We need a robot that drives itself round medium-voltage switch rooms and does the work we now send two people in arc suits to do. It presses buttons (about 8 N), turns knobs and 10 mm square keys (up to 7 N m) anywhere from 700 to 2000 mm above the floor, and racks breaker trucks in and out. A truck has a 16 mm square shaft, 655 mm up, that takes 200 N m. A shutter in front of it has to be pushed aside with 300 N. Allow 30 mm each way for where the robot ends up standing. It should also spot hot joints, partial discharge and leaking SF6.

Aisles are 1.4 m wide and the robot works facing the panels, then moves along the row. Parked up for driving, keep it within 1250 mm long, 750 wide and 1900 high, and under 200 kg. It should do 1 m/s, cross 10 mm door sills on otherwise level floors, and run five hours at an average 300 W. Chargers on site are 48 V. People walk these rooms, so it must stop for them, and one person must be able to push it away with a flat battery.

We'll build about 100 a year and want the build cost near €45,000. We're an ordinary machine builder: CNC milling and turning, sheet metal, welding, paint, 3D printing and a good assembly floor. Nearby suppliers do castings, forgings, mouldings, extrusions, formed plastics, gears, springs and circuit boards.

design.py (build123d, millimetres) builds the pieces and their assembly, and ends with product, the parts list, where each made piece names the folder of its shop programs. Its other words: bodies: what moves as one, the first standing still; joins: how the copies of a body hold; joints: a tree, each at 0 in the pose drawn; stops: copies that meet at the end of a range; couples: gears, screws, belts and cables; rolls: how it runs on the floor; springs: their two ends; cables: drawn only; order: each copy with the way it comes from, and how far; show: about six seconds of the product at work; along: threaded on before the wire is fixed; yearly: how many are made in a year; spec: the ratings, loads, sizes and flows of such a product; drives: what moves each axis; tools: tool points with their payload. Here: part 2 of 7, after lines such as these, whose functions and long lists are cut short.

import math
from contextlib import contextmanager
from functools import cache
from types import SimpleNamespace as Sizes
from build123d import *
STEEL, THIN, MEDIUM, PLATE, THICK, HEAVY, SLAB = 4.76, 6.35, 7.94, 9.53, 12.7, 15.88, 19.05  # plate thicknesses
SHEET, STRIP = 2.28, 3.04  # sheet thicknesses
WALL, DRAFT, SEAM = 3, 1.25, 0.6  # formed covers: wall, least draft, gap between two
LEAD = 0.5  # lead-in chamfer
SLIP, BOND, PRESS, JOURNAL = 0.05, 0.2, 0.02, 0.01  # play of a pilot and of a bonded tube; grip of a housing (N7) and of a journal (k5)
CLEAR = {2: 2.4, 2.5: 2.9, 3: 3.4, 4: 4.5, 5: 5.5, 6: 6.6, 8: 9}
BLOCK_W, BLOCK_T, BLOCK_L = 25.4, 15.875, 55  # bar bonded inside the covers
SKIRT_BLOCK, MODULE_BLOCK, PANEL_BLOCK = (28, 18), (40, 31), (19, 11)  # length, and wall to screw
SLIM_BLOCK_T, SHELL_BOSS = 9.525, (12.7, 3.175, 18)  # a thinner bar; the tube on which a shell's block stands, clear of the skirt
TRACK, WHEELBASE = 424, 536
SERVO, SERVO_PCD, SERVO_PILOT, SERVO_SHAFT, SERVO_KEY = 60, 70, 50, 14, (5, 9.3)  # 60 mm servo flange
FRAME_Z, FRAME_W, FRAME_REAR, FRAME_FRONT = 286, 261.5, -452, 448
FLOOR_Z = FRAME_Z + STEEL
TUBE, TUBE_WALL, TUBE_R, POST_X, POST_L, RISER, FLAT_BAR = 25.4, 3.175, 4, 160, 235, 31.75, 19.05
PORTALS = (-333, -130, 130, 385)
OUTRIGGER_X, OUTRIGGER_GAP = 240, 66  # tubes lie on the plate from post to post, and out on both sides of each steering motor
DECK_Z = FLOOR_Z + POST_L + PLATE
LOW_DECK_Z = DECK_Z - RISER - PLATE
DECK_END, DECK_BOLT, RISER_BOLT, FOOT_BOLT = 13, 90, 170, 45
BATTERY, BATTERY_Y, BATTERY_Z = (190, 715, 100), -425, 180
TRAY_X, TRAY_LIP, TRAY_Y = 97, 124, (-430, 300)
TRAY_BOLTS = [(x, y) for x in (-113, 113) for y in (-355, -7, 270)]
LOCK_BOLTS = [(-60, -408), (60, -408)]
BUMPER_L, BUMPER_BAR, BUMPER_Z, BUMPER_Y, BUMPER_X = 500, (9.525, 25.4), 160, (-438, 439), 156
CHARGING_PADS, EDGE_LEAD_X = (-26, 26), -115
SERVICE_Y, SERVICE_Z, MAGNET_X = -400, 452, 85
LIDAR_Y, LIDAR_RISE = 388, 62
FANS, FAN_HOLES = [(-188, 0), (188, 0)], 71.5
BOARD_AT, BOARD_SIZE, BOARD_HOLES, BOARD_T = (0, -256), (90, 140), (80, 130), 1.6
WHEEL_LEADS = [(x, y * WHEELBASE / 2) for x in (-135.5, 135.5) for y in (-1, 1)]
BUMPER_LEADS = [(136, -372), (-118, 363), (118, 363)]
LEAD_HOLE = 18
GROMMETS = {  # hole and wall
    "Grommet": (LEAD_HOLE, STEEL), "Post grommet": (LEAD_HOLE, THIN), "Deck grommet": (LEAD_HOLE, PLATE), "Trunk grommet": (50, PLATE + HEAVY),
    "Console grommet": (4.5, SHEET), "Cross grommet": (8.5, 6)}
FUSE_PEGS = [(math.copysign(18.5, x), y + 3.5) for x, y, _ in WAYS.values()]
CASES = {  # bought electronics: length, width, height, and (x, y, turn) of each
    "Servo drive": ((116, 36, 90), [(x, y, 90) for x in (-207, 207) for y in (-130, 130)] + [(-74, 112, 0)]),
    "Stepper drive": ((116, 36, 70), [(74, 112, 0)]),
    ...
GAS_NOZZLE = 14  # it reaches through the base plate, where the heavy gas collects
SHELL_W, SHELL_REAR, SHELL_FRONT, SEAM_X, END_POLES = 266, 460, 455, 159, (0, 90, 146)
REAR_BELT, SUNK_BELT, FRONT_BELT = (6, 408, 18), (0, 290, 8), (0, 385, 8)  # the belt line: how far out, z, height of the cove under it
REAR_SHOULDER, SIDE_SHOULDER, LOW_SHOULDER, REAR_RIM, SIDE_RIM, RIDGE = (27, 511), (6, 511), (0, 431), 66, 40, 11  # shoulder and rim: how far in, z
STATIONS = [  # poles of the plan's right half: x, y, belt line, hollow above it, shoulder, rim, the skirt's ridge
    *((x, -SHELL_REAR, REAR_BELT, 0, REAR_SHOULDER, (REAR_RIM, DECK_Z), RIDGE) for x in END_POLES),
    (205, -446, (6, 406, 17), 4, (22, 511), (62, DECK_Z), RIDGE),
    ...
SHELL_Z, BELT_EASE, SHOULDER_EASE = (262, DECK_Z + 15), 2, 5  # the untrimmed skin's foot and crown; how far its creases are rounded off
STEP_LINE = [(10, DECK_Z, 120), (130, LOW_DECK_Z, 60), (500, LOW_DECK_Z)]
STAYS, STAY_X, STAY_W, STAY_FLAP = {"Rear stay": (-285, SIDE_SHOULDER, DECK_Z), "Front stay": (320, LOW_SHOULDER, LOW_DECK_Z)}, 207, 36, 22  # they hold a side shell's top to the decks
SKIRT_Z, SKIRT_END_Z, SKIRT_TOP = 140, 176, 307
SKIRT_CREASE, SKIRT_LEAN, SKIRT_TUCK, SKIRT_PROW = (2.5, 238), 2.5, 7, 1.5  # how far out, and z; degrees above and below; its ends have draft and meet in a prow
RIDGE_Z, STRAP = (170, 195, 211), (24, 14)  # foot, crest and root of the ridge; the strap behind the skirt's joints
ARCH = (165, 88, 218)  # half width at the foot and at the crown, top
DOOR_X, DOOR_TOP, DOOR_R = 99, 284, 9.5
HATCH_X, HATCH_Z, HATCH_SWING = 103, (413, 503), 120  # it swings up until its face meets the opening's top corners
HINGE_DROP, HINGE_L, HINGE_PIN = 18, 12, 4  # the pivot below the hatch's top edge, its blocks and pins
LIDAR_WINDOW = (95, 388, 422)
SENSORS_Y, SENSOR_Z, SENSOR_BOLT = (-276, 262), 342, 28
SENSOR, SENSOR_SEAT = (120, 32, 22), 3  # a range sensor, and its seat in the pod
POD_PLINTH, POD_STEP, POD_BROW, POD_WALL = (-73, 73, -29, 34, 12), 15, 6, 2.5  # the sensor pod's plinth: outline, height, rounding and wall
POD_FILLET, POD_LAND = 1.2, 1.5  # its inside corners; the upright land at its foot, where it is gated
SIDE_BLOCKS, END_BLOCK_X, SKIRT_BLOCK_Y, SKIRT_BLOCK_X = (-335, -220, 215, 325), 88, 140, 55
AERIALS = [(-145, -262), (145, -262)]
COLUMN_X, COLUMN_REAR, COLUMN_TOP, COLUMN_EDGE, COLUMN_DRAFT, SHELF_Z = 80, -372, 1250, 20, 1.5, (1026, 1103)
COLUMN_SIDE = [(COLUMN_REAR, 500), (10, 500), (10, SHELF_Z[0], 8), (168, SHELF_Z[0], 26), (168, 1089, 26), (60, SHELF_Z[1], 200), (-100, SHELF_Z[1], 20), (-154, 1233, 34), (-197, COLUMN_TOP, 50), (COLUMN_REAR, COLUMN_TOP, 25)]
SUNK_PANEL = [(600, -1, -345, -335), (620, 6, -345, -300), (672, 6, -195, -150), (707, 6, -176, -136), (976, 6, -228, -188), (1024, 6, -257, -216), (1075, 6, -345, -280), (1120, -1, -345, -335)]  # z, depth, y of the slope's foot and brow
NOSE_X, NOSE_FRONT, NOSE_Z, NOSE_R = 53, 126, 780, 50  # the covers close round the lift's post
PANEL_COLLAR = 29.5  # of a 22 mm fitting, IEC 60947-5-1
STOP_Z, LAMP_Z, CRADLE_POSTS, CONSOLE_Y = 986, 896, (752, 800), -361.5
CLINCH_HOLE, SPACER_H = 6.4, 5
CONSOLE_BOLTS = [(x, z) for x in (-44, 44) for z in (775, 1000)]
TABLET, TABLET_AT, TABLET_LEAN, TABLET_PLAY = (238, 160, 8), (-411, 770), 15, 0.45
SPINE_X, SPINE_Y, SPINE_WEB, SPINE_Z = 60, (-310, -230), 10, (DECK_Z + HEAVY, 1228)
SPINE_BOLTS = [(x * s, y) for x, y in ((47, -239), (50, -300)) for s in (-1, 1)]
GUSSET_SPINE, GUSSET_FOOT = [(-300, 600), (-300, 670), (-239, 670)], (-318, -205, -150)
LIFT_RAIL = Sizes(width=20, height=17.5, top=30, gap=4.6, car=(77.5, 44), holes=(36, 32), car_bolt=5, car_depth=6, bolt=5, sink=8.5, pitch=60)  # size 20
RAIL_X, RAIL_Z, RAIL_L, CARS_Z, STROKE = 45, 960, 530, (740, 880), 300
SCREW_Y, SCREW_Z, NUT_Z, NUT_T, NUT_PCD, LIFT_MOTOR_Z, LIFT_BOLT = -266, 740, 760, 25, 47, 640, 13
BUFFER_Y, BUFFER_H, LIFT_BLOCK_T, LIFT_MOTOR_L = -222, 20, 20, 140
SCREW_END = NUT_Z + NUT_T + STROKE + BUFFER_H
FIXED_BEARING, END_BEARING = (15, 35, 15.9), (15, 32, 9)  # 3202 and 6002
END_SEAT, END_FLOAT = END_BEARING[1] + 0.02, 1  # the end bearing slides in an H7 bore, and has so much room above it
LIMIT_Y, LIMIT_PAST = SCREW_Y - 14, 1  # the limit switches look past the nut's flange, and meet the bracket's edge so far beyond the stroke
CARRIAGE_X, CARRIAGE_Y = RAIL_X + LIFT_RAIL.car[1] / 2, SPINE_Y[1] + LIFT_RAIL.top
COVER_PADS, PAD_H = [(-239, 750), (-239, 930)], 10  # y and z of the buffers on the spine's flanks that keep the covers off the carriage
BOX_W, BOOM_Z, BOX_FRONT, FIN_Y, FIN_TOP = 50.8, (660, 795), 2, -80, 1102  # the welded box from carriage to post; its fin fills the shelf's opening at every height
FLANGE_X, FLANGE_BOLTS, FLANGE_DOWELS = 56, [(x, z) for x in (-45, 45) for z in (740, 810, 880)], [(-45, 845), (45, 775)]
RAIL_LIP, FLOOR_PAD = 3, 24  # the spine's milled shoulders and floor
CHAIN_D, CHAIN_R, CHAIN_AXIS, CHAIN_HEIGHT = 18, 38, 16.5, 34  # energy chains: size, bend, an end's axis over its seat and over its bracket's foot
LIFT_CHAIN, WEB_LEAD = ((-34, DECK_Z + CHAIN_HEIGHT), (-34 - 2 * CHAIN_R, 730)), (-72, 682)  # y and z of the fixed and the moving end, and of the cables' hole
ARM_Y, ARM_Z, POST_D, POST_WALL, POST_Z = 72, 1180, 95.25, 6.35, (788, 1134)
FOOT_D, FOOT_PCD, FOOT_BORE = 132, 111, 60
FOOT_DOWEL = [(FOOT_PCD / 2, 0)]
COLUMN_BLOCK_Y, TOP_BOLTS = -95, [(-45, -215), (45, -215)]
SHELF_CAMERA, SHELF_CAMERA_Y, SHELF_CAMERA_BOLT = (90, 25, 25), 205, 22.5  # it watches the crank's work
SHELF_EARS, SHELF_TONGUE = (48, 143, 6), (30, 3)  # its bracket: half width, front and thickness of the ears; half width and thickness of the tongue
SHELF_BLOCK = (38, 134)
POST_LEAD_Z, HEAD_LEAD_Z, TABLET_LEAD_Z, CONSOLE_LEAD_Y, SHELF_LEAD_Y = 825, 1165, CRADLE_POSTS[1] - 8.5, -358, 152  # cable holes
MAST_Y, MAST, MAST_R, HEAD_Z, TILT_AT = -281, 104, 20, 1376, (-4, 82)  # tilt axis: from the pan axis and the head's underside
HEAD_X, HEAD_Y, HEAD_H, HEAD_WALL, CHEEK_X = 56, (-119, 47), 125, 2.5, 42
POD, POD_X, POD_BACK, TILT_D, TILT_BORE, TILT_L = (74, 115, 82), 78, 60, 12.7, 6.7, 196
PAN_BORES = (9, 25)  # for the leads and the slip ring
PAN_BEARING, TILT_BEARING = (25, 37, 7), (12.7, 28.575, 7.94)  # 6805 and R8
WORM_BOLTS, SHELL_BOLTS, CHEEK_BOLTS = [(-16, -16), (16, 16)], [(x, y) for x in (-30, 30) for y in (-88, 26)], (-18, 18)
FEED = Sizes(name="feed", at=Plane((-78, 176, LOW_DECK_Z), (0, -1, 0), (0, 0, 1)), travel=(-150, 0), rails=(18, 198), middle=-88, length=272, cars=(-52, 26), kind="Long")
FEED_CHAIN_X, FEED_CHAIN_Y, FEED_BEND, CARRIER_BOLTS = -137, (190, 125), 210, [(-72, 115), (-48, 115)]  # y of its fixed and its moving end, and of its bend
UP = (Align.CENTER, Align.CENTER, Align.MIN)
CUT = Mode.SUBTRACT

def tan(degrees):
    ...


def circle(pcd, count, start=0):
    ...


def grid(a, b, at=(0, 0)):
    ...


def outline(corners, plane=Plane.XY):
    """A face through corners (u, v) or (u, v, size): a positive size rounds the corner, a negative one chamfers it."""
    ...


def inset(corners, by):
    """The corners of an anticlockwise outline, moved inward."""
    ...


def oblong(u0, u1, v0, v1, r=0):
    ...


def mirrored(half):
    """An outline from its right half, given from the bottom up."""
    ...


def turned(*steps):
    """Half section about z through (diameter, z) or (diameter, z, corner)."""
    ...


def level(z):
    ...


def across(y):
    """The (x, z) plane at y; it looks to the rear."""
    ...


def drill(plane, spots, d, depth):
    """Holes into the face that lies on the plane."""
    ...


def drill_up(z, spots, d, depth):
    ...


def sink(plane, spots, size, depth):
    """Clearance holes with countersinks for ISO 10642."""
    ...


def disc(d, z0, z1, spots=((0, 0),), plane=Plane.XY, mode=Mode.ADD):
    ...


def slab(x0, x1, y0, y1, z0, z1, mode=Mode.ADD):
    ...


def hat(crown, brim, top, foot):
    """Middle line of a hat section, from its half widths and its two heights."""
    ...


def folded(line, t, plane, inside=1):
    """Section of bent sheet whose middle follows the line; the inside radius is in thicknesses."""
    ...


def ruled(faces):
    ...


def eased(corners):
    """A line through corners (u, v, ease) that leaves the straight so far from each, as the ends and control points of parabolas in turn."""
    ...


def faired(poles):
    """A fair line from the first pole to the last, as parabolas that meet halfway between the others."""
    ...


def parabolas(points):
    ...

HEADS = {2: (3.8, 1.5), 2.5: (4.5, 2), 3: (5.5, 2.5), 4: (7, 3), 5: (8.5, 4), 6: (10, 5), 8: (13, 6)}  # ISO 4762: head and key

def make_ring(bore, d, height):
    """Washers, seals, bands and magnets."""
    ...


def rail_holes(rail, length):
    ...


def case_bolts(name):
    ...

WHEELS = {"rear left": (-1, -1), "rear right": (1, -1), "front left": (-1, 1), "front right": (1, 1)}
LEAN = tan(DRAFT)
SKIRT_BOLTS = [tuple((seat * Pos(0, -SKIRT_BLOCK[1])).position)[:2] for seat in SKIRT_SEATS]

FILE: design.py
SHELL_BOLTS_AT = {
    "Left shell": [(WALL + BLOCK_T / 2 - SHELL_W, y) for y in SIDE_BLOCKS], "Right shell": [(SHELL_W - WALL - BLOCK_T / 2, y) for y in SIDE_BLOCKS],
    "Rear shell": [(x, WALL + BLOCK_W / 2 - SHELL_REAR) for x in (-END_BLOCK_X, END_BLOCK_X)], "Front shell": [(x, SHELL_FRONT - WALL - BLOCK_W / 2) for x in (-END_BLOCK_X, END_BLOCK_X)]}
BRACKET_BOLTS = [(-20, -34), (20, -34)]
SERVICE_BOLTS = [(-75, SERVICE_Y + 20), (75, SERVICE_Y + 20)]
LIDAR_BOLTS = [(-57, LIDAR_Y + 14), (57, LIDAR_Y + 14)]


def spots_on(frame, spots, plane=Plane.XY):
    """Where spots of one frame lie on another plane."""
    return [tuple(plane.to_local_coords((frame * Pos(*spot)).position))[:2] for spot in spots]


def bumper_frame(end):
    """On the back of a bumper bar, y outward."""
    return Pos(0, BUMPER_Y[end], BUMPER_Z) * Rot(0, 0, 0 if end else 180)


def make_base_plate():
    top = level(STEEL)
    with BuildPart() as plate:
        extrude(outline(mirrored([(110, FRAME_REAR, 10), (190, FRAME_REAR + 16, 40), (FRAME_W, -350, 40), (FRAME_W, 365, 40), (188, FRAME_FRONT - 10, 40), (110, FRAME_FRONT, 10)])), STEEL)
        for window in (oblong(-95, 95, -160, -25, 15), oblong(-80, 80, 145, 250, 15), oblong(-30, 30, -440, -412, 8), oblong(-105, -35, 15, 75, 12), oblong(35, 105, 15, 75, 12)):
            extrude(outline(window), STEEL, mode=CUT)
        for x, y in WHEELS.values():
            at = Pos(x * TRACK / 2, y * WHEELBASE / 2)
            drill(top, spots_on(at, [(0, 0)]), SERVO_PILOT + 0.3, STEEL)
            drill(top, spots_on(at, circle(SERVO_PCD, 4, 45)), CLEAR[5], STEEL)
        with BuildSketch():  # the fans' grilles
            for x, y in FANS:
                for v in range(-30, 31, 12):
                    with Locations((x, y + v)):
                        SlotOverall(2 * round(math.sqrt(37**2 - v**2)), 7.5)
        extrude(amount=STEEL, mode=CUT)
        drill(top, WHEEL_LEADS + BUMPER_LEADS, LEAD_HOLE, STEEL)
        drill(top, [CASES["Gas sensor"][1][0][:2]], GAS_NOZZLE + 0.5, STEEL)
        drill(top, [*SKIRT_BOLTS, *(spot for spots in SHELL_BOLTS_AT.values() for spot in spots)], CLEAR[5], STEEL)
        drill(top, TRAY_BOLTS + [spot for end in (0, 1) for x in (-BUMPER_X, BUMPER_X) for spot in spots_on(bumper_frame(end) * Pos(x, 0), BRACKET_BOLTS)], 5, STEEL)
        drill(top, [spot for name in CASES for x, y, turn in CASES[name][1] for spot in spots_on(Pos(x, y) * Rot(0, 0, turn), case_bolts(name))], 4, STEEL)
        drill(top, [*SERVICE_BOLTS, *LIDAR_BOLTS, *(spot for at in FANS for spot in grid(FAN_HOLES, FAN_HOLES, at)[::3])], 4, STEEL)
        drill(top, grid(*BOARD_HOLES, BOARD_AT), 3, STEEL)
    return plate.part


def square_tube(size, length):
    with BuildPart() as tube:
        extrude(outline(oblong(-size / 2, size / 2, -size / 2, size / 2, TUBE_R)), length)
        extrude(outline(oblong(TUBE_WALL - size / 2, size / 2 - TUBE_WALL, TUBE_WALL - size / 2, size / 2 - TUBE_WALL, TUBE_R - TUBE_WALL)), length, mode=CUT)
    return tube.part


@cache
def make_rear_post():
    return square_tube(TUBE, POST_L)


@cache
def make_front_post():
    return square_tube(TUBE, POST_L - RISER - PLATE)


def make_rear_beam():
    return square_tube(TUBE, PORTALS[1] - PORTALS[0] - TUBE)


def make_front_beam():
    return square_tube(TUBE, PORTALS[3] - PORTALS[2] - TUBE)


def make_outrigger():
    return square_tube(TUBE, OUTRIGGER_X - POST_X - TUBE / 2)


@cache
def make_shell_boss():
    return round_tube(*SHELL_BOSS)


@cache
def make_frame_rail():
    """Solid, so that the deck's screws have their thread in it."""
    half = POST_X - TUBE / 2
    with BuildPart() as rail:
        slab(-half, half, -TUBE / 2, TUBE / 2, -FLAT_BAR, 0)
        drill(Plane.XY, [(-DECK_BOLT, 0), (DECK_BOLT, 0)], 6, FLAT_BAR)
        drill(Plane.XY, [(-FOOT_BOLT, 0), (FOOT_BOLT, 0)], 8, FLAT_BAR)
    return rail.part


def make_deck_riser():
    half = SHELL_W - SIDE_RIM - 6
    with BuildPart() as riser:
        slab(-half, half, -FLAT_BAR / 2, FLAT_BAR / 2, 0, RISER)
        drill(level(RISER), [(-RISER_BOLT, 0), (RISER_BOLT, 0)], CLEAR[6], RISER)
    return riser.part


PLAN = [station[:2] for station in STATIONS]


def outward(plan):
    """How each pole of a plan's right half moves when the plan grows by 1."""
    return [Vector(grown[:2]) - Vector(pole) for pole, grown in zip(plan, inset(plan + [(-x, y) for x, y in plan[-2:0:-1]], -1))]


def deck_face(stations, others):
    """A deck: its end follows the inside of the shell's rim past these stations; then the other corners of its right half, as (how much wider, y)."""
    poles = []
    for (x, y, _, _, shoulder, rim, _), way in list(zip(STATIONS, outward(PLAN)))[stations]:
        poles.append(Vector(x, y) - way * (rim[0] + WALL * math.dist(rim, shoulder) / (rim[1] - shoulder[1]) + 1))
    right = faired(poles)[2:-2]
    left = [Vector(-p.X, p.Y) for p in right]
    ends = [right[-1], *mirrored([(right[-1].X + wider, y) for wider, y in others]), left[-1]]
    face = Face(Wire([*parabolas(right), *(Edge.make_line(a, b) for a, b in zip(ends, ends[1:])), *parabolas(left[::-1]), Edge.make_line(left[0], right[0])]))
    return face if face.normal_at().Z > 0 else -face


def stay_bolts(name):
    return [(x, STAYS[name][0]) for x in (-STAY_X, STAY_X)]


RISER_BOLTS = [(x, DECK_END - FLAT_BAR / 2) for x in (-RISER_BOLT, RISER_BOLT)]
FOOT_BOLTS = [(x, y) for x in (-FOOT_BOLT, FOOT_BOLT) for y in PORTALS[:2]]
COLUMN_BOLTS = [(s * (COLUMN_X - WALL - BLOCK_W / 2), COLUMN_BLOCK_Y) for s in (-1, 1)]
MOTOR_WELL = oblong(-33, 33, SCREW_Y - 32, SCREW_Y + 33, 4)
TRUNK_AT, FEED_LEAD_AT, CONSOLE_LEADS = (0, -175), (-140, 360), [(-14, CONSOLE_LEAD_Y), (14, CONSOLE_LEAD_Y)]
LIFT_CHAIN_AT, LIFT_BRACKET = (BOX_W / 2 + CHAIN_AXIS, LIFT_CHAIN[0][0]), Pos(BOX_W / 2, LIFT_CHAIN[0][0], DECK_Z)
CHAIN_LINE, CHAIN_FOOT, CHAIN_BOLTS = [(-STRIP / 2, 58), (-STRIP / 2, STRIP / 2), (-24, STRIP / 2)], [(-15, -12), (-15, 12)], [(0, -16), (0, 16)]
FEED_BRACKET = Pos(FEED_CHAIN_X + CHAIN_AXIS, FEED_CHAIN_Y[0], LOW_DECK_Z - PLATE) * Rot(0, 180, 0)


def deck_bolts(portals):
    return [(x, y) for x in (-DECK_BOLT, DECK_BOLT) for y in portals]


def make_rear_deck():
    top = level(PLATE)
    with BuildPart() as deck:
        extrude(deck_face(slice(8), [(0, DECK_END)]), PLATE)
        extrude(outline(inset(MOTOR_WELL, -0.5)), PLATE, mode=CUT)
        extrude(outline(oblong(-45, 45, -108, -66, 15)), PLATE, mode=CUT)  # cables and air into the column
        drill(top, [LIFT_CHAIN_AT], LEAD_HOLE, PLATE)
        drill(top, spots_on(LIFT_BRACKET, CHAIN_FOOT), 4, PLATE)
        drill(top, [TRUNK_AT], GROMMETS["Trunk grommet"][0], PLATE)
        drill(top, SPINE_BOLTS, 15, PLATE)
        drill(top, CONSOLE_LEADS, LEAD_HOLE, PLATE)
        drill(top, FOOT_BOLTS, CLEAR[8], PLATE)
        drill(top, COLUMN_BOLTS, CLEAR[5], PLATE)
        drill(top, AERIALS, 8, PLATE)
        sink(top, deck_bolts(PORTALS[:2]) + RISER_BOLTS, 6, PLATE)
        sink(top, stay_bolts("Rear stay"), 5, PLATE)
    return deck.part


def make_front_deck():
    with BuildPart() as deck:
        extrude(deck_face(slice(None, -9, -1), [(0, STEP_LINE[1][0] + 20), (11, STEP_LINE[1][0] - 70), (11, DECK_END - RISER)]), PLATE)
        top = level(PLATE)
        extrude(outline(oblong(FEED_CHAIN_X - 12, FEED_CHAIN_X + 12, FEED_BEND + 20, FEED_BEND + 130, 10)), PLATE, mode=CUT)  # the feed's chain turns down through it
        drill(top, [FEED_LEAD_AT], LEAD_HOLE, PLATE)
        drill(top, spots_on(FEED_BRACKET, CHAIN_FOOT), 4, PLATE)
        drill(top, RISER_BOLTS, 6, PLATE)
        sink(top, deck_bolts(PORTALS[2:]), 6, PLATE)
        sink(top, stay_bolts("Front stay"), 5, PLATE)
        slide_seat(FEED, top, PLATE)
    return deck.part


TRAY_LINE = hat(TRAY_X + SHEET / 2, TRAY_LIP, BATTERY_Z - SHEET / 2, FRAME_Z - SHEET / 2)
BUMPER_RISE, BUMPER_BEND = FRAME_Z - BUMPER_Z, 1.4
BUMPER_LINE = [(-MEDIUM / 2, -12), (-MEDIUM / 2, BUMPER_RISE - MEDIUM / 2), (-50, BUMPER_RISE - MEDIUM / 2)]
SERVICE_LINE = [(SERVICE_Y + SHEET / 2, SERVICE_Z + 42), (SERVICE_Y + SHEET / 2, FLOOR_Z + SHEET / 2), (SERVICE_Y + 30, FLOOR_Z + SHEET / 2)]
LIDAR_LINE = hat(42, 66, LIDAR_RISE - SHEET / 2, SHEET / 2)


def make_battery_tray():
    with BuildPart() as tray:
        extrude(folded(TRAY_LINE, SHEET, across(TRAY_Y[1])), TRAY_Y[1] - TRAY_Y[0])
        drill(level(FRAME_Z), TRAY_BOLTS, CLEAR[5], SHEET)
        drill(level(BATTERY_Z), LOCK_BOLTS, CLEAR[5], SHEET)
    return tray.part


@cache
def make_bumper_bracket():
    """A pair bears 2.4 kN, twice the wheels' greatest push."""
    with BuildPart() as bracket:
        extrude(folded(BUMPER_LINE, MEDIUM, Plane.YZ, BUMPER_BEND), 30, both=True)
        drill(level(BUMPER_RISE), BRACKET_BOLTS, CLEAR[5], MEDIUM)
        drill(across(-MEDIUM), [(x, 0) for x, _ in BRACKET_BOLTS], CLEAR[6], MEDIUM)
    return bracket.part


@cache
def make_bumper_bar():
    t, height = BUMPER_BAR
    with BuildPart() as bar:
        slab(-BUMPER_L / 2, BUMPER_L / 2, 0, t, -height / 2, height / 2)
        chamfer(bar.edges().filter_by(Axis.X), LEAD)
        drill(across(0), [(x + u, 0) for x in (-BUMPER_X, BUMPER_X) for u, _ in BRACKET_BOLTS], 6, t)
        drill(across(0), [(-30, 0), (30, 0)], 5, t)  # charging block
        drill(across(0), [(EDGE_LEAD_X, 0)], 6.5, t)
    return bar.part


SERVICE_FITTINGS = {"Main switch": -57, "Fuse holder": -19, "Release switch": 19, "Service socket": 57}


def make_service_panel():
    with BuildPart() as panel:
        extrude(folded(SERVICE_LINE, SHEET, Plane.YZ), 100, both=True)
        drill(level(FLOOR_Z + SHEET), SERVICE_BOLTS, CLEAR[4], SHEET)
        drill(across(SERVICE_Y), [(x, SERVICE_Z) for x in SERVICE_FITTINGS.values()], 22.3, SHEET)
        extrude(outline(oblong(-70, 70, FLOOR_Z + 25, SERVICE_Z - 45, 12), across(SERVICE_Y)), -SHEET, mode=CUT)
    return panel.part


def make_lidar_bracket():
    with BuildPart() as bracket:
        extrude(folded(LIDAR_LINE, SHEET, Plane.XZ), 34, both=True)
        drill(level(SHEET), [(x, y - LIDAR_Y) for x, y in LIDAR_BOLTS], CLEAR[4], SHEET)
        drill(level(LIDAR_RISE), [(0, -22), (0, 22)], CLEAR[4], SHEET)
    return bracket.part


def make_power_board():
    width, length = BOARD_SIZE
    with BuildPart() as board:
        extrude(outline(oblong(-width / 2, width / 2, -length / 2, length / 2, 3)), BOARD_T)
        drill(level(BOARD_T), grid(*BOARD_HOLES), 3.2, BOARD_T)
        drill(level(BOARD_T), FUSE_PEGS, 2.4, BOARD_T)
    return board.part


@cache
def make_cover_block():
    with BuildPart() as block:
        slab(-BLOCK_W / 2, BLOCK_W / 2, -BLOCK_T / 2, BLOCK_T / 2, 0, BLOCK_L)
        drill_up(0, [(0, 0)], 5, 11)
    return block.part


def lying_block(t, length, hole, mitre):
    """It lies along z; its end on z = 0 is mitred to suit a cover's wall, and is longest at +y."""
    with BuildPart() as block:
        extrude(outline([(-t / 2, -length), (t / 2, -length), (t / 2, tan(mitre) * t / 2), (-t / 2, -tan(mitre) * t / 2)], Plane.YZ), BLOCK_W / 2, both=True)
        drill(across(-t / 2), [(0, -hole)], 5, t)
    return block.part


@cache
def make_skirt_block():
    return lying_block(BLOCK_T, *SKIRT_BLOCK, SKIRT_LEAN)


@cache
def make_module_block():
    return lying_block(BLOCK_T, *MODULE_BLOCK, 0)


@cache
def make_panel_block():
    return lying_block(SLIM_BLOCK_T, *PANEL_BLOCK, DRAFT)


def stay_line(name):
    """Middle of a stay: under the deck, and down the inside of the shell's top band."""
    _, (lean, z), deck = STAYS[name]
    rim, seat = Vector(SHELL_W - SIDE_RIM, deck), deck - PLATE - SHEET / 2
    down = (Vector(SHELL_W - lean, z) - rim).normalized()
    start = rim + Vector(down.Y, -down.X) * (WALL + SHEET / 2)
    bend = start + down * ((seat - start.Y) / down.Y)
    return [(STAY_X - 9, seat), tuple(bend)[:2], tuple(bend + down * STAY_FLAP)[:2]]


def shell_stay(name):
    with BuildPart() as stay:
        extrude(folded(stay_line(name), SHEET, Plane.XZ), STAY_W / 2, both=True)
        drill(level(STAYS[name][2] - PLATE), [(STAY_X, 0)], CLINCH_HOLE, SHEET)
    return stay.part


@cache
def make_rear_stay():
    return shell_stay("Rear stay")


@cache
def make_front_stay():
    return shell_stay("Front stay")


# ---------------------------------------------------------------- base covers
def skin(plan, sections, wall):
    """Solid round the base, faired through the sections (how far out, z, ease) that stand on a plan's poles; with a wall, the room inside it."""
    columns = []
    for pole, way, section in zip(plan, outward(plan), sections):
        line = inset([*eased(section), (-SHELL_W, section[-1][1]), (-SHELL_W, section[0][1])], wall)[:-2]
        columns.append([Vector(*pole, z) + way * out for out, z, _ in line])
    rings = [half + [Vector(-p.X, p.Y, p.Z) for p in half[-2::-1]] for half in map(faired, zip(*columns))]
    patches = [Face.make_bezier_surface([ring[j:j + 3] for ring in rings[i:i + 3]]) for i in range(0, len(rings) - 1, 2) for j in range(0, len(rings[0]) - 1, 2)]
    return Solid(Shell(patches + [Face(Wire(parabolas(ring))) for ring in (rings[0], rings[-1])]))


@cache
def shell_body(wall):
    """An upright foot, a cove out to the belt line, which sweeps down the flank, a leaning middle band, and the top band from the shoulder to the rim."""
    (foot, crown), sections = SHELL_Z, []
    for _, _, (out, belt, cove), hollow, (lean, shoulder), (rim, top), _ in STATIONS:
        beyond = rim + (rim - lean) * (crown - top) / (top - shoulder)
        waist = ((out - lean) / 2 - hollow, (belt + shoulder) / 2, (shoulder - belt) / 3)
        sections.append([(0, foot, 0), (0, belt - cove, 0.7 * cove), (out, belt, BELT_EASE), waist, (-lean, shoulder, SHOULDER_EASE), (-beyond, crown, 0)])
    return skin(PLAN, sections, wall)


SKIRT_PLAN = [(x, y + math.copysign(1, y) * (SKIRT_PROW - min(x, END_POLES[-1]) * LEAN)) for x, y in PLAN]


def skirt_sections():
    """It leans in above its crease and tucks under below it. The ridge swells out of its rear, and fades round the corners."""
    (proud, crease), (foot, crest, root) = SKIRT_CREASE, RIDGE_Z
    rows = [(SKIRT_Z - 35, 0), (foot, 2), (crest, 3.5), (root, 11), (crease, 2), (SKIRT_TOP + 35, 0)]
    return [[(proud - abs(z - crease) * tan(SKIRT_LEAN if z > crease else SKIRT_TUCK) + ridge * (z == crest), z, ease) for z, ease in rows] for *_, ridge in STATIONS]


@cache
def skirt_body(wall):
    return skin(SKIRT_PLAN, skirt_sections(), wall)


@cache
def shell_wall():
    with BuildPart() as wall:
        add(shell_body(0))
        add(shell_body(WALL), mode=CUT)
        extrude(outline([(-500, DECK_Z), *STEP_LINE, (500, SKIRT_TOP + SEAM), (-500, SKIRT_TOP + SEAM)], Plane.YZ), 300, both=True, mode=Mode.INTERSECT)
    return wall.part


@cache
def skirt_wall():
    with BuildPart() as wall:
        add(skirt_body(0))
        add(skirt_body(WALL), mode=CUT)
        slab(-300, 300, -500, 500, SKIRT_Z, SKIRT_TOP, Mode.INTERSECT)
    return wall.part


@cache
def make_right_shell():
    face = Plane.YZ.offset(SHELL_W + 1)
    with BuildPart() as shell:
        add(shell_wall())
        slab(SEAM_X + SEAM / 2, 300, -500, 500, 0, 600, Mode.INTERSECT)
        drill(face, [(y + u, SENSOR_Z) for y in SENSORS_Y for u in (-SENSOR_BOLT, SENSOR_BOLT)], CLEAR[4], 8)
        drill(face, [(y, SENSOR_Z) for y in SENSORS_Y], 9, 8)
    return shell.part


def make_left_shell():
    with BuildPart() as shell:
        add(make_right_shell())
        mirror(about=Plane.YZ, mode=Mode.REPLACE)
    return shell.part


HATCH = oblong(-HATCH_X, HATCH_X, *HATCH_Z, 8)
WINDOW = oblong(-LIDAR_WINDOW[0], LIDAR_WINDOW[0], *LIDAR_WINDOW[1:], 12)


def make_rear_shell():
    with BuildPart() as shell:
        add(shell_wall())
        slab(SEAM / 2 - SEAM_X, SEAM_X - SEAM / 2, -500, 0, 0, 600, Mode.INTERSECT)
        extrude(outline(HATCH, across(-400)), 100, mode=CUT)
        drill(across(-SHELL_REAR - 1), [(-SENSOR_BOLT, SENSOR_Z), (SENSOR_BOLT, SENSOR_Z)], CLEAR[4], 8)
        drill(across(-SHELL_REAR - 1), [(0, SENSOR_Z)], 9, 8)
    return shell.part


def make_front_shell():
    with BuildPart() as shell:
        add(shell_wall())
        slab(SEAM / 2 - SEAM_X, SEAM_X - SEAM / 2, 300, 500, 0, LOW_DECK_Z - SEAM, Mode.INTERSECT)
        extrude(outline(WINDOW, across(500)), 100, mode=CUT)
    return shell.part


MAGNETS = [(x, SERVICE_Z + 18) for x in (-MAGNET_X, MAGNET_X)]
HATCH_LEAN = math.degrees(math.atan2(REAR_BELT[0] + REAR_SHOULDER[0], REAR_SHOULDER[1] - REAR_BELT[1]))

def hatch_face(z):
    """On the shell's leaning rear at that height; y runs up it, and z outward."""
    return Pos(0, (z - REAR_BELT[1]) * tan(HATCH_LEAN) - SHELL_REAR - REAR_BELT[0], z) * Rot(90 - HATCH_LEAN, 0, 0)


HINGE_DEPTH = WALL + SLIM_BLOCK_T / 2
HINGE = hatch_face(HATCH_Z[1]) * Pos(0, -HINGE_DROP, -HINGE_DEPTH)
HINGE_ENDS = [HINGE * Rot(0, 90 * s, 0) * Pos(0, 0, HATCH_X) for s in (-1, 1)]  # at the opening's sides, z outward along the pins


def make_hatch():
    """It swings up on two pins behind its top corners, and two magnets keep it shut."""
    scoop = hatch_face(HATCH_Z[0])
    with BuildPart() as hatch:
        add(shell_wall())
        extrude(outline(inset(HATCH, SEAM), across(-400)), 100, mode=Mode.INTERSECT)
        with BuildPart(mode=Mode.PRIVATE) as bulge:  # finger scoop, open below
            Sphere(1)
            scale(by=(44, 30, 15), about=(0, 0, 0))
            slab(-60, 60, 1.5, 40, 5, 20, Mode.INTERSECT)
        add(scoop * Pos(0, 0, -7) * bulge.part)
        extrude(outline([(-38, -2), (38, -2), (0, 10, 110)], Plane(scoop)), 12, both=True, mode=CUT)
        with BuildPart(mode=Mode.PRIVATE) as posts:
            disc(14, 0, 60, MAGNETS, across(SERVICE_Y))
            split(bisect_by=Plane(scoop).offset(-WALL / 2), keep=Keep.BOTTOM)
        add(posts.part)
        disc(10.2, 0, 3, MAGNETS, across(SERVICE_Y), CUT)
        for end, s in zip(HINGE_ENDS, (1, -1)):  # lugs
            side, root = Plane(end).offset(-SEAM), s * (HINGE_DEPTH - WALL / 2)
            extrude(outline([(root, -8), (root, 8), (-5 * s, 5, 4), (-5 * s, -5, 4)], side), -9)
            drill(side, [(0, 0)], HINGE_PIN + 0.3, 9)
    return hatch.part


@cache
def make_hinge_block():
    with BuildPart() as block:
        slab(-SLIM_BLOCK_T / 2, SLIM_BLOCK_T / 2, -BLOCK_W / 2, BLOCK_W / 2, 0, HINGE_L)
        drill_up(0, [(0, 0)], HINGE_PIN - PRESS, HINGE_L)
    return block.part


def arch(y):
    foot, crown, top = ARCH
    return [(y - foot - 10, SKIRT_Z - 10), (y + foot + 10, SKIRT_Z - 10), (y + crown, top, 70), (y - crown, top, 70)]


DOORWAY = [(-DOOR_X, SKIRT_Z), (DOOR_X, SKIRT_Z), (DOOR_X, DOOR_TOP, DOOR_R), (-DOOR_X, DOOR_TOP, DOOR_R)]


@cache
def make_right_skirt():
    """The ridge and the crease can't be drawn off one tool, so the skirt is formed in halves, which are bonded and painted as one"""
    with BuildPart() as skirt:
        add(skirt_wall())
        slab(BOND / 2, 300, -500, 500, 0, 400, Mode.INTERSECT)
        for s in (-1, 1):
            extrude(outline(arch(s * WHEELBASE / 2), Plane.YZ), 300, both=True, mode=CUT)
        slab(-300, 300, WHEELBASE / 2, 500, 0, SKIRT_END_Z, CUT)
        slab(-300, 300, -500, -WHEELBASE / 2, 0, SKIRT_END_Z, CUT)
        extrude(outline(DOORWAY, across(-400)), 100, mode=CUT)
    return skirt.part


def make_left_skirt():
    with BuildPart() as skirt:
        add(make_right_skirt())
        mirror(about=Plane.YZ, mode=Mode.REPLACE)
    return skirt.part


@cache
def make_skirt_strap():
    with BuildPart() as strap:
        extrude(outline(oblong(-STRAP[0] / 2, STRAP[0] / 2, -STRAP[1] / 2, STRAP[1] / 2, 2)), WALL)
    return strap.part


def make_battery_door():
    floor, low = BATTERY_Z - SHEET, BATTERY_Z - SHEET - 3.5
    with BuildPart() as door:
        slab(-DOOR_X, DOOR_X, -500, -398, low, floor)  # tongue under the battery tray
        add(skirt_body(WALL / 2), mode=Mode.INTERSECT)
        add(skirt_wall())
        extrude(outline([(x, max(z, low), r) for x, z, r in inset(DOORWAY, SEAM)], across(-390)), 100, mode=Mode.INTERSECT)
        drill(level(floor), LOCK_BOLTS, CLEAR[5], 4)
    return door.part


@cache
def sensor_cup(wall, low, high):
    """The room round a range sensor, or with a wall the cup's outside; it opens upward."""
    length, height, _ = SENSOR
    window = oblong(-length / 2, length / 2, -height / 2, height / 2, 2)
    return ruled([outline(inset(window, -0.3 - wall - z * tan(DRAFT)), level(z)) for z in (low, high)])


def pod_plinth(wall):
    with BuildPart() as plinth:
        extrude(outline(inset(oblong(*POD_PLINTH), wall)), POD_LAND)
        extrude(outline(inset(oblong(*POD_PLINTH), wall), level(POD_LAND)), POD_STEP - wall - POD_LAND, taper=8)
        fillet(plinth.edges().group_by(Axis.Z)[-1], POD_BROW - wall)
    return plinth.part


def pod_hollow():
    with BuildPart() as hollow:
        add(pod_plinth(POD_WALL))
        add(sensor_cup(POD_WALL, 0, POD_STEP), mode=CUT)
        fillet(hollow.faces().sort_by(Axis.Z)[-1].inner_wires()[0].edges(), POD_FILLET)
    return hollow.part


def make_sensor_pod():
    """It lies on the shell at z = 0: a hollow plinth with a rounded brow, and in it a cup that rises as a frame round the window."""
    length, height, depth = SENSOR
    window, top = oblong(-length / 2, length / 2, -height / 2, height / 2, 2), SENSOR_SEAT + depth - 1
    with BuildPart() as pod:
        add(pod_plinth(0))
        extrude(outline(inset(window, -0.3 - POD_WALL - POD_STEP * tan(DRAFT)), level(POD_STEP)), top - POD_STEP, taper=DRAFT)
        fillet(pod.faces().filter_by(Plane.XY).sort_by(Axis.Z)[1].inner_wires()[0].edges(), POD_FILLET)
        add(pod_hollow(), mode=CUT)
        add(sensor_cup(0, SENSOR_SEAT, top), mode=CUT)
        fillet(pod.faces().filter_by(Plane.XY).filter_by_position(Axis.Z, SENSOR_SEAT - 0.1, SENSOR_SEAT + 0.1).edges(), POD_FILLET)
        drill(level(SENSOR_SEAT), [(-SENSOR_BOLT, 0), (SENSOR_BOLT, 0)], CLEAR[4], SENSOR_SEAT)
        drill(level(SENSOR_SEAT), [(0, 0)], 9, SENSOR_SEAT)
    return pod.part


# ---------------------------------------------------------------- lift; these pieces keep the robot's x and y
def spine_section(stock=0):
    back, front = SPINE_Y
    lip, floor = RAIL_X + LIFT_RAIL.width / 2, back + SPINE_WEB
    return mirrored([(SPINE_X, back, 1), (SPINE_X, front + RAIL_LIP), (lip - stock, front + RAIL_LIP), (lip - stock, front + stock), (33, front + stock), (33, front - 18, 1), (52, front - 18, 3), (52, back + 20, 3),
                     (40, back + 20, 3), (40, floor - 1, 3), (FLOOR_PAD, floor - 1), (FLOOR_PAD, floor + stock)])


def make_spine():
    """An extruded channel. The rails' seats and shoulders and the floor under the screw's blocks are milled in one setting, and the blocks' dowel holes reamed in it."""
    back, front = SPINE_Y
    low, high = SPINE_Z
    with BuildPart() as spine:
        extrude(outline(spine_section(), level(low)), high - low)
        drill(level(high), SPINE_BOLTS, 8, 16)
        drill_up(low, SPINE_BOLTS, 8, 20)
        drill(across(front - 12.5), [(x, RAIL_Z + u) for x in (-RAIL_X, RAIL_X) for u in rail_holes(LIFT_RAIL, RAIL_L)], 5, 12.5)
        drill(across(back), [(x, z) for x in (-LIFT_BOLT, LIFT_BOLT) for z in LIFT_BLOCKS], CLEAR[6], SPINE_WEB)
        drill(across(back), [(0, z) for z in LIFT_BLOCKS], 4 - PRESS, SPINE_WEB)
        drill(across(back), CONSOLE_BOLTS, 5, 10)
        drill(across(back), [(0, HEAD_LEAD_Z)], LEAD_HOLE, SPINE_WEB)
        for s in (-1, 1):
            side = Plane((s * SPINE_X, 0, 0), (0, 1, 0), (s, 0, 0))
            drill(side, [(y, s * z) for y, z in GUSSET_SPINE], 6, 11.5)
            drill(side, [(y, s * z) for y, z in COVER_PADS], 4, 11)
        drill(Plane.YZ.offset(SPINE_X), LIMITS, 8, 8)
    return spine.part


LIFT_BLOCKS = (LIFT_MOTOR_Z + HEAVY / 2, SCREW_Z - LIFT_BLOCK_T / 2, SCREW_END + LIFT_BLOCK_T / 2)
LIMITS = [(LIMIT_Y, NUT_Z - LIMIT_PAST), (LIMIT_Y, NUT_Z + NUT_T + STROKE + LIMIT_PAST)]
SPINE_FLOOR = SPINE_Y[0] + SPINE_WEB
NUT_HOLES = circle(NUT_PCD, 4, 45) + circle(NUT_PCD, 2)  # DIN 69051
NUT_BOLTS = [(x, SCREW_Y + y) for x, y in NUT_HOLES]
CAP_BOLTS = [(0, SCREW_Y - 22), (0, SCREW_Y + 22)]
BRACKET_X = (-15, 15)


def make_spine_foot():
    with BuildPart() as foot:
        extrude(outline(oblong(-SPINE_X, SPINE_X, PORTALS[0] - 14, PORTALS[1] + 14, 3)), HEAVY)
        extrude(outline(MOTOR_WELL), HEAVY, mode=CUT)
        drill(level(HEAVY), SPINE_BOLTS + FOOT_BOLTS, CLEAR[8], HEAVY)
        drill(level(HEAVY), [TRUNK_AT], GROMMETS["Trunk grommet"][0], HEAVY)
        for s in (-1, 1):
            drill(Plane((s * SPINE_X, 0, HEAVY / 2), (0, 1, 0), (s, 0, 0)), [(y, 0) for y in GUSSET_FOOT], 6, 11.5)
    return foot.part


def gusset_bolts():
    return GUSSET_SPINE + [(y, DECK_Z + HEAVY / 2) for y in GUSSET_FOOT]


@cache
def make_gusset():
    """x and y are the robot's y and z."""
    with BuildPart() as gusset:
        extrude(outline([(-330, DECK_Z + 0.5, 3), (-135, DECK_Z + 0.5, 3), (-135, 560, 8), (-225, 685, 8), (-312, 685, 8), (-330, 570, 8)]), THIN)
        extrude(outline([(-282, 575, 10), (-178, 575, 10), (-236, 652, 10), (-282, 652, 10)]), THIN, mode=CUT)
        drill(level(THIN), gusset_bolts(), CLEAR[6], THIN)
    return gusset.part


POST_BOLTS = circle(64, 4)


def make_spine_top():
    top = level(THICK)
    with BuildPart() as plate:
        extrude(outline(oblong(-SPINE_X, SPINE_X, -322, TOP_BOLTS[0][1] + 8, 4)), THICK)
        sink(top, SPINE_BOLTS, 8, THICK)
        drill(top, TOP_BOLTS, 4, THICK)
        drill(top, [(x, MAST_Y + y) for x, y in POST_BOLTS], 5, THICK)
        drill(top, [(0, MAST_Y)], 26, THICK)
    return plate.part


def back_bolts(z):
    drill(across(SPINE_FLOOR), [(-LIFT_BOLT, z), (LIFT_BOLT, z)], 6, 12)
    drill(across(SPINE_FLOOR), [(0, z)], 4 + PRESS, 7)  # dowel


def make_lift_motor_plate():
    with BuildPart() as plate:
        extrude(outline(oblong(-32, 32, SPINE_FLOOR, SCREW_Y + 32, 1)), HEAVY)
        drill(level(HEAVY), [(0, SCREW_Y)], 34, HEAVY)
        drill_up(0, [(0, SCREW_Y)], SERVO_PILOT + SLIP, 3.5)
        drill(level(HEAVY), [(x, SCREW_Y + y) for x, y in circle(SERVO_PCD, 4, 45)], 5, HEAVY)
        back_bolts(HEAVY / 2)
    return plate.part


def bearing_block(seat, depth, lip):
    """Its bore opens at z = LIFT_BLOCK_T, beside the buffer's thread."""
    top = level(LIFT_BLOCK_T)
    with BuildPart() as block:
        extrude(outline(oblong(-22, 22, SPINE_FLOOR, BUFFER_Y + 10, 1)), LIFT_BLOCK_T)
        revolve(Pos(0, SCREW_Y) * turned((0, 0), (lip, 0), (lip, LIFT_BLOCK_T - depth), (seat, LIFT_BLOCK_T - depth), (seat, LIFT_BLOCK_T - LEAD), (seat + 2 * LEAD, LIFT_BLOCK_T), (0, LIFT_BLOCK_T)), Axis((0, SCREW_Y, 0), (0, 0, 1)), mode=CUT)
        drill(top, [(0, BUFFER_Y)], 4, 11)
        back_bolts(LIFT_BLOCK_T / 2)
    return block.part


def make_fixed_block():
    with BuildPart() as block:
        add(bearing_block(FIXED_BEARING[1] - PRESS, FIXED_BEARING[2], 29))
        drill(level(LIFT_BLOCK_T), CAP_BOLTS, 4, 9)
    return block.part


def make_end_block():
    return bearing_block(END_SEAT, END_BEARING[2] + END_FLOAT, 27)


def make_bearing_cap():
    with BuildPart() as cap:
        extrude(outline(oblong(-21, 21, SCREW_Y - 31, SCREW_Y + 31, 10)), STRIP)
        drill(level(STRIP), [(0, SCREW_Y)], 29, STRIP)
        drill(level(STRIP), CAP_BOLTS, CLEAR[4], STRIP)
    return cap.part


def make_nut_bracket():
    with BuildPart() as bracket:
        extrude(outline(mirrored([(30, SCREW_Y - 26, 8), (30, SCREW_Y + 26, 4), (22, SCREW_Y + 36, 10), (22, CARRIAGE_Y)])), NUT_T)
        drill(level(NUT_T), [(0, SCREW_Y)], 36 + SLIP, NUT_T)
        drill_up(0, NUT_BOLTS, 6, 12)
        drill(across(CARRIAGE_Y - 16), [(x, NUT_T / 2) for x in BRACKET_X], 6, 16)
    return bracket.part


def car_bolts():
    return [spot for x in (-RAIL_X, RAIL_X) for z in CARS_Z for spot in grid(*LIFT_RAIL.holes[::-1], (x, z))]


def make_lift_carriage():
    """x and y are the robot's x and z; the box's flange seats on z = 0."""
    top, nut = level(THICK), [(x, NUT_Z + NUT_T / 2) for x in BRACKET_X]
    with BuildPart() as plate:
        extrude(outline(oblong(-CARRIAGE_X, CARRIAGE_X, CARS_Z[0] - 30, CARS_Z[1] + 30, 5)), THICK)
        for spots, size in ((car_bolts(), 5), (nut, 6)):
            drill(top, spots, CLEAR[size], THICK)
            drill_up(0, spots, HEADS[size][0] + 1, size + 0.5)
        drill(top, FLANGE_BOLTS, 8, THICK)
        drill(top, FLANGE_DOWELS, 6 - PRESS, THICK)
    return plate.part


BOX_BACK, BOX_INSIDE, RIB_TOP = CARRIAGE_Y + 2 * THICK, BOX_W - 2 * STEEL, CARS_Z[1] + 20
BOX_BEND = 1.5  # inside radius of cap and floor, in thicknesses
CAP_LINE = [(BOX_BACK, BOOM_Z[1] - STEEL / 2), (FIN_Y + STEEL / 2, BOOM_Z[1] - STEEL / 2), (FIN_Y + STEEL / 2, FIN_TOP - STEEL / 2), (ARM_Y - POST_D / 2 + 5, FIN_TOP - STEEL / 2)]
FLOOR_LINE = [(BOX_BACK, BOOM_Z[0] + STEEL / 2), (BOX_FRONT - STEEL / 2, BOOM_Z[0] + STEEL / 2), (BOX_FRONT - STEEL / 2, POST_Z[0])]


def make_lift_flange():
    """x and y are the robot's x and z."""
    with BuildPart() as flange:
        extrude(outline(mirrored([(BOX_W / 2 + 8, BOOM_Z[0] - 8, 4), (FLANGE_X, CARS_Z[0] - 20, 15), (FLANGE_X, RIB_TOP + 8, 5)])), THICK)
        drill(level(THICK), FLANGE_BOLTS, CLEAR[8], THICK)
        drill(level(THICK), FLANGE_DOWELS, 6 + PRESS, THICK)
    return flange.part


@cache
def make_lift_web():
    """One side of the box; x and y are the robot's y and z."""
    post, (low, high), bend = ARM_Y - math.sqrt(POST_D**2 - BOX_INSIDE**2) / 2, BOOM_Z, BOX_BEND * STEEL
    with BuildPart() as web:
        extrude(outline([(BOX_BACK, low), (BOX_FRONT, low, bend + STEEL), (BOX_FRONT, POST_Z[0], 3), (post, POST_Z[0]), (post, FIN_TOP), (FIN_Y, FIN_TOP, bend + STEEL), (FIN_Y, high, bend),
                         (FIN_Y - 38, high, 10), (BOX_BACK + 12, RIB_TOP, 5), (BOX_BACK, RIB_TOP)]), STEEL)
        drill(level(STEEL), [WEB_LEAD], LEAD_HOLE, STEEL)
        drill(level(STEEL), spots_on(Pos(*LIFT_CHAIN[1]), CHAIN_BOLTS), 4, STEEL)
    return web.part


def make_lift_cap():
    """It closes the boom's top and the fin's back and top."""
    with BuildPart() as cap:
        extrude(folded(CAP_LINE, STEEL, Plane.YZ, BOX_BEND), BOX_INSIDE / 2, both=True)
        disc(POST_D, FIN_TOP - STEEL, FIN_TOP, [(0, ARM_Y)], mode=CUT)
    return cap.part


def make_lift_floor():
    with BuildPart() as floor:
        extrude(folded(FLOOR_LINE, STEEL, Plane.YZ, BOX_BEND), BOX_INSIDE / 2, both=True)
    return floor.part


@cache
def make_chain_bracket():
    """It stands on z = 0, and a chain's end seats on x = 0, upright or level."""
    with BuildPart() as bracket:
        extrude(folded(CHAIN_LINE, STRIP, Plane.XZ), 23, both=True)
        drill(level(STRIP), CHAIN_FOOT, CLEAR[4], STRIP)
        drill(Plane.YZ, [spot for turn in (0, 90) for spot in spots_on(Pos(0, CHAIN_HEIGHT) * Rot(0, 0, turn), CHAIN_BOLTS)], 4, STRIP)
    return bracket.part


@cache
def make_chain_end():
    """It seats on z = 0 and clamps the cables, which run along y."""
    with BuildPart() as end:
        extrude(outline(oblong(-11, 11, -21, 21, 2)), 3)
        slab(-11, 11, -10, 10, 3, CHAIN_AXIS + 10)
        drill(across(-10), [(0, CHAIN_AXIS)], CHAIN_D, 20)
        drill(level(3), CHAIN_BOLTS, CLEAR[4], 3)
    return end.part


def make_lock_nut():
    with BuildPart() as nut:
        add(make_ring(15, 25, 5))
        with PolarLocations(12.5, 4):
            Box(4, 4, 5, align=UP, mode=CUT)
    return nut.part


def round_tube(d, wall, length):
    with BuildPart() as tube:
        Cylinder(d / 2, length, align=UP)
        Hole(d / 2 - wall)
    return tube.part


def make_lift_post():
    with BuildPart() as post:
        add(round_tube(POST_D, POST_WALL, POST_Z[1] - POST_Z[0]))
        drill(across(-POST_D / 2), [(0, POST_LEAD_Z - POST_Z[0])], LEAD_HOLE, 10)
    return post.part


def make_pedestal():
    """The arm's foot stands on z = 0."""
    low, plug = POST_Z[1] - ARM_Z, POST_D - 2 * POST_WALL - 2 * BOND
    with BuildPart() as pedestal:
        revolve(turned((FOOT_BORE + SLIP, 0, -LEAD), (FOOT_D + 1, 0, -1), (FOOT_D + 1, -14), (POST_D + 3, low), (plug, low), (plug, low - 12, -1), (72, low - 12), (72, -12), (FOOT_BORE + SLIP, -12)), Axis.Z)
        drill(Plane.XY, circle(FOOT_PCD, 4, 45), 8, 12)
        drill(Plane.XY, FOOT_DOWEL, 6 - PRESS, 12)
    return pedestal.part


CONSOLE_LINE = hat(29, 54, CONSOLE_Y + SHEET / 2, SPINE_Y[0] - SHEET / 2)


def make_console():
    with BuildPart() as console:
        extrude(folded(CONSOLE_LINE, SHEET, level(CRADLE_POSTS[0] - 10)), STOP_Z + 30 - CRADLE_POSTS[0] + 10)
        drill(across(CONSOLE_Y), [(0, STOP_Z), (0, LAMP_Z)], 22.3, SHEET)
        drill(across(CONSOLE_Y), [(0, z) for z in CRADLE_POSTS], CLINCH_HOLE, SHEET)
        drill(across(CONSOLE_Y), [(0, TABLET_LEAD_Z)], GROMMETS["Console grommet"][0], SHEET)
        drill(across(SPINE_Y[0] - SHEET), CONSOLE_BOLTS, CLEAR[5], SHEET)
    return console.part


def make_lift_screw():
    """z = 0 is the shoulder on the fixed bearing."""
    top = SCREW_END - SCREW_Z
    with BuildPart() as screw:
        revolve(turned((0, -60), (12, -60, -LEAD), (12, -40), (15, -40), (15, 0), (20, 0), (20, top), (15, top), (15, top + 13, -LEAD), (0, top + 13)), Axis.Z)
    return screw.part


def make_lift_nut():
    with BuildPart() as nut:
        disc(58, -10, 0)
        slab(-30, 30, -22, 22, -10, 0, Mode.INTERSECT)
        disc(36, 0, 41)
        Hole(10.1)
        drill(Plane.XY, NUT_HOLES, CLEAR[6], 10)
    return nut.part


def make_coupling():
    with BuildPart() as coupling:
        revolve(turned((SERVO_SHAFT, 0), (30, 0, -LEAD), (30, 14), (26, 14), (26, 26), (30, 26), (30, 40, -LEAD), (12, 40), (12, 20), (SERVO_SHAFT, 20)), Axis.Z)
    return coupling.part


@cache
def make_buffer(height):
    with BuildPart() as buffer:
        revolve(turned((0, -10), (4, -10), (4, 0), (15, 0), (15, height, 2), (0, height)), Axis.Z)
    return buffer.part


@cache
def make_limit_switch():
    with BuildPart() as switch:
        revolve(turned((0, -28), (8, -28), (8, 0), (11, 0), (11, 4), (0, 4)), Axis.Z)
    return switch.part


# ---------------------------------------------------------------- column covers
def column_nose(wall, start):
    with BuildPart() as nose:
        extrude(outline(inset(oblong(-40, NOSE_FRONT, NOSE_Z, SHELF_Z[0] + 40), wall + start * tan(COLUMN_DRAFT)), Plane.YZ.offset(start)), NOSE_X - wall - start, taper=COLUMN_DRAFT)
        fillet(nose.edges().group_by(Axis.X)[-1].sort_by(Axis.Y)[-1], NOSE_R - wall)
        fillet([e for e in nose.faces().sort_by(Axis.Z)[0].edges() if e.bounding_box().max.X > start + 1 and e.center().Y > 0], WALL + 0.5 if wall else 2 * WALL + 0.5)
    return nose.part


def column_body(wall, start=0):
    """The right half from x = start outward; with a wall, the room inside it."""
    corners = inset(COLUMN_SIDE, wall + start * tan(COLUMN_DRAFT))
    rows = []
    for z, depth, foot, brow in SUNK_PANEL:
        side, rear = COLUMN_X - wall - depth, COLUMN_REAR + wall + depth
        rows.append(outline([(-20, rear - 20 * tan(COLUMN_DRAFT)), (side, rear + side * tan(COLUMN_DRAFT), COLUMN_EDGE - wall - depth), (side, foot), (COLUMN_X - wall + 1.2, brow), (100, brow), (100, -400), (-20, -400)], level(z)))
    with BuildPart() as body:
        extrude(outline(corners, Plane.YZ.offset(start)), COLUMN_X - wall - start, taper=COLUMN_DRAFT)
        fillet([e for e in body.edges().group_by(Axis.X)[-1] if e.bounding_box().max.Z > DECK_Z], COLUMN_EDGE - wall)
        add(ruled(rows), mode=CUT)
        add(column_nose(wall, start))
    return body.part


MAST_HOLE = oblong(-MAST / 2 - 1, MAST / 2 + 1, MAST_Y - MAST / 2 - 1, MAST_Y + MAST / 2 + 1, MAST_R + 1)
POST_HOLE, BUTTON_HOLE, CRADLE_HOLE = POST_D + 5, PANEL_COLLAR + 1.5, 24.5
FIN_HOLE = oblong(-BOX_W / 2 - 3.5, BOX_W / 2 + 3.5, FIN_Y - 5, ARM_Y, 10)


def shelf_seat(s):
    """Under the shelf, square to its drafted face."""
    x, y = SHELF_BLOCK
    return Pos(s * x, y, SHELF_Z[0] + x * tan(COLUMN_DRAFT)) * Rot(0, -s * COLUMN_DRAFT, 0)


@cache
def make_right_column():
    with BuildPart() as cover:
        add(column_body(0))
        add(column_body(WALL, -5), mode=CUT)
        slab(SEAM / 2, 100, -400, 200, DECK_Z + SEAM, 1300, Mode.INTERSECT)
        extrude(outline(FIN_HOLE, level(SHELF_Z[1] - 20)), 22, mode=CUT)
        extrude(outline(MAST_HOLE, level(COLUMN_TOP - 15)), 20, mode=CUT)
        disc(POST_HOLE, SHELF_Z[1] - 20, SHELF_Z[1] + 2, [(0, ARM_Y)], mode=CUT)
        drill_up(SHELF_Z[0] - 1, [(0, SHELF_LEAD_Y)], 7, 10)
        drill(level(COLUMN_TOP), TOP_BOLTS[1:], CLEAR[4], 6)
        drill(Plane(shelf_seat(1) * Pos(0, 0, 5)), [(0, 0)], CLEAR[5], 6)
        drill(across(COLUMN_REAR), [(0, STOP_Z), (0, LAMP_Z)], BUTTON_HOLE, 15)
        drill(across(COLUMN_REAR), [(0, z) for z in CRADLE_POSTS], CRADLE_HOLE, 15)
    return cover.part


def make_left_column():
    with BuildPart() as cover:
        add(make_right_column())
        mirror(about=Plane.YZ, mode=Mode.REPLACE)
    return cover.part


EAR_T = SHELF_EARS[2]
SHELF_EYE, SHELF_CAMERA_BOLTS = Pos(0, SHELF_CAMERA_Y, SHELF_Z[0] - EAR_T), [(x, -6) for x in (-SHELF_CAMERA_BOLT, SHELF_CAMERA_BOLT)]


def make_shelf_mount():
    """Its ears are screwed under both halves of the shelf, and the camera hangs under its thin tongue."""
    (half, front, _), (tongue, t), floor = SHELF_EARS, SHELF_TONGUE, SHELF_Z[0] - EAR_T
    rise = half * tan(COLUMN_DRAFT)
    with BuildPart() as mount:
        extrude(outline([(x, SHELF_Z[0] + z) for x, z in ((0, -EAR_T), (half, rise - EAR_T), (half, rise - 2 * SLIP), (0, -2 * SLIP), (-half, rise - 2 * SLIP), (-half, rise - EAR_T))], across(front)), front - NOSE_FRONT - 1)
        extrude(outline(mirrored([(tongue, NOSE_FRONT + 1), (tongue, SHELF_CAMERA_Y + 1, 5)]), level(floor)), t)
        drill_up(floor, spots_on(SHELF_EYE, SHELF_CAMERA_BOLTS), CLEAR[3], t)
        drill_up(floor, [(0, SHELF_LEAD_Y)], 7, t)
        for s in (-1, 1):
            drill(Plane(shelf_seat(s)), [(0, 0)], CLEAR[5], EAR_T + 1)
    return mount.part


def make_shelf_camera():
    """It hangs from z = 0 and looks along y."""
    width, depth, height = SHELF_CAMERA
    with BuildPart() as camera:
        extrude(outline(oblong(-width / 2, width / 2, -height, 0, 2), across(depth / 2)), depth)
        drill(across(depth / 2 - 1.5), [(share * width, -height / 2) for share in (-0.36, 0, 0.36)], 13, 1.5)
        drill(Plane.XY, SHELF_CAMERA_BOLTS, 3, 6)
    return camera.part


TABLET_FRAME = Pos(0, *TABLET_AT) * Rot(90 - TABLET_LEAN, 0, 0)


def make_cradle():
    """The tablet lies on z = 0, with y up its face."""
    width, height, t = TABLET
    wall = Plane(TABLET_FRAME.inverse() * across(CONSOLE_Y).location)
    posts = [(0, z) for z in CRADLE_POSTS]
    with BuildPart() as cradle:
        disc(23, 0, 75, posts, wall)
        slab(-100, 100, -100, 100, -2, 60, CUT)
        extrude(outline(mirrored([(92, -height / 2 - 3, 2), (92, -40, 12), (width / 2 + TABLET_PLAY + 3, -20, 4), (width / 2 + TABLET_PLAY + 3, 24, 4), (40, 50, 10)])), -7)
        for s in (-1, 1):
            with Locations((s * 72, -height / 2 - 3, 0)):  # hooks under the tablet
                Box(40, 3, t + TABLET_PLAY + 2.5, align=(Align.CENTER, Align.MIN, Align.MIN))
            with Locations((s * 72, -height / 2 - 3, t + TABLET_PLAY)):
                Box(40, 15, 2.5, align=(Align.CENTER, Align.MIN, Align.MIN))
            with Locations((s * (width / 2 + TABLET_PLAY + 1.5), 2, 0)):  # side jaws
                Box(3, 38, t + 1, align=UP)
        drill(wall.offset(80), posts, CLEAR[5], 80)
        drill(wall.offset(80), posts, 11, 72)
        drill(wall.offset(80), [(0, TABLET_LEAD_Z)], 3.5, 80)
        drill(wall.offset(2.2), [(0, TABLET_LEAD_Z)], 7, 2.2)  # room for the grommet
    return cradle.part


# ---------------------------------------------------------------- camera head; z = 0 is its underside, on the pan axis
MAST_Z = SPINE_Z[1] + THICK
POST_SHOULDER = HEAD_Z - 6
MAST_BOLTS, RING_SCREW = [(-19, 0), (19, 0)], POST_SHOULDER - MAST_Z - 30
HEAD_DECK = HEAD_WALL + SLAB


def make_pan_post():
    """z = 0 is the spine's top plate."""
    shoulder, seat, journal = POST_SHOULDER - MAST_Z, HEAD_Z + HEAD_WALL - MAST_Z, PAN_BEARING[0] + JOURNAL
    with BuildPart() as post:
        revolve(turned((PAN_BORES[1], 0, -LEAD), (75, 0, -LEAD), (75, 7, -LEAD), (48, 7, 2), (48, shoulder, -LEAD), (28.5, shoulder), (28.5, seat), (journal, seat), (journal, seat + 16, -LEAD), (TILT_D, seat + 16), (TILT_D, seat + 57, -LEAD),
                       (PAN_BORES[0], seat + 57), (PAN_BORES[0], shoulder - 4), (PAN_BORES[1], shoulder - 4)), Axis.Z)
        drill(level(7), POST_BOLTS, CLEAR[5], 7)
        drill(level(shoulder), MAST_BOLTS, 4, 9.5)
        drill(Plane.YZ.offset(24), [(0, RING_SCREW)], 4, 12)
    return post.part


def mast_body(wall):
    square = lambda half, r, z: outline(oblong(wall - half, half - wall, wall - half, half - wall, max(r - wall, 1)), level(z - MAST_Z))
    neck = [outline(oblong(wall - 41, 41 - wall, wall - 44, 44 - wall, 1 if wall else 3), level(z - MAST_Z)) for z in (1340, POST_SHOULDER + (0 if wall else 4))]
    rows = [square(MAST / 2, MAST_R, MAST_Z + (-1 if wall else 0.5)), square(MAST / 2, MAST_R, 1309), square(58, 5, 1331), square(58, 5, 1345)]
    rows += [square(58, 5, 1349)] if wall else [square(62, 3, 1349), square(62, 3, 1353)]
    return ruled(rows).fuse(ruled(neck)).clean()


def make_mast():
    top = level(POST_SHOULDER + 4 - MAST_Z)
    with BuildPart() as mast:
        add(mast_body(0))
        add(mast_body(3), mode=CUT)
        drill(top, [(0, 0)], 29.2, 4)
        sink(top, MAST_BOLTS, 4, 4)
    return mast.part


CHEEK_MIDDLE = CHEEK_X + MEDIUM / 2


def cheek_bolts():
    return [(s * CHEEK_MIDDLE, TILT_AT[0] + y) for s in (-1, 1) for y in CHEEK_BOLTS]
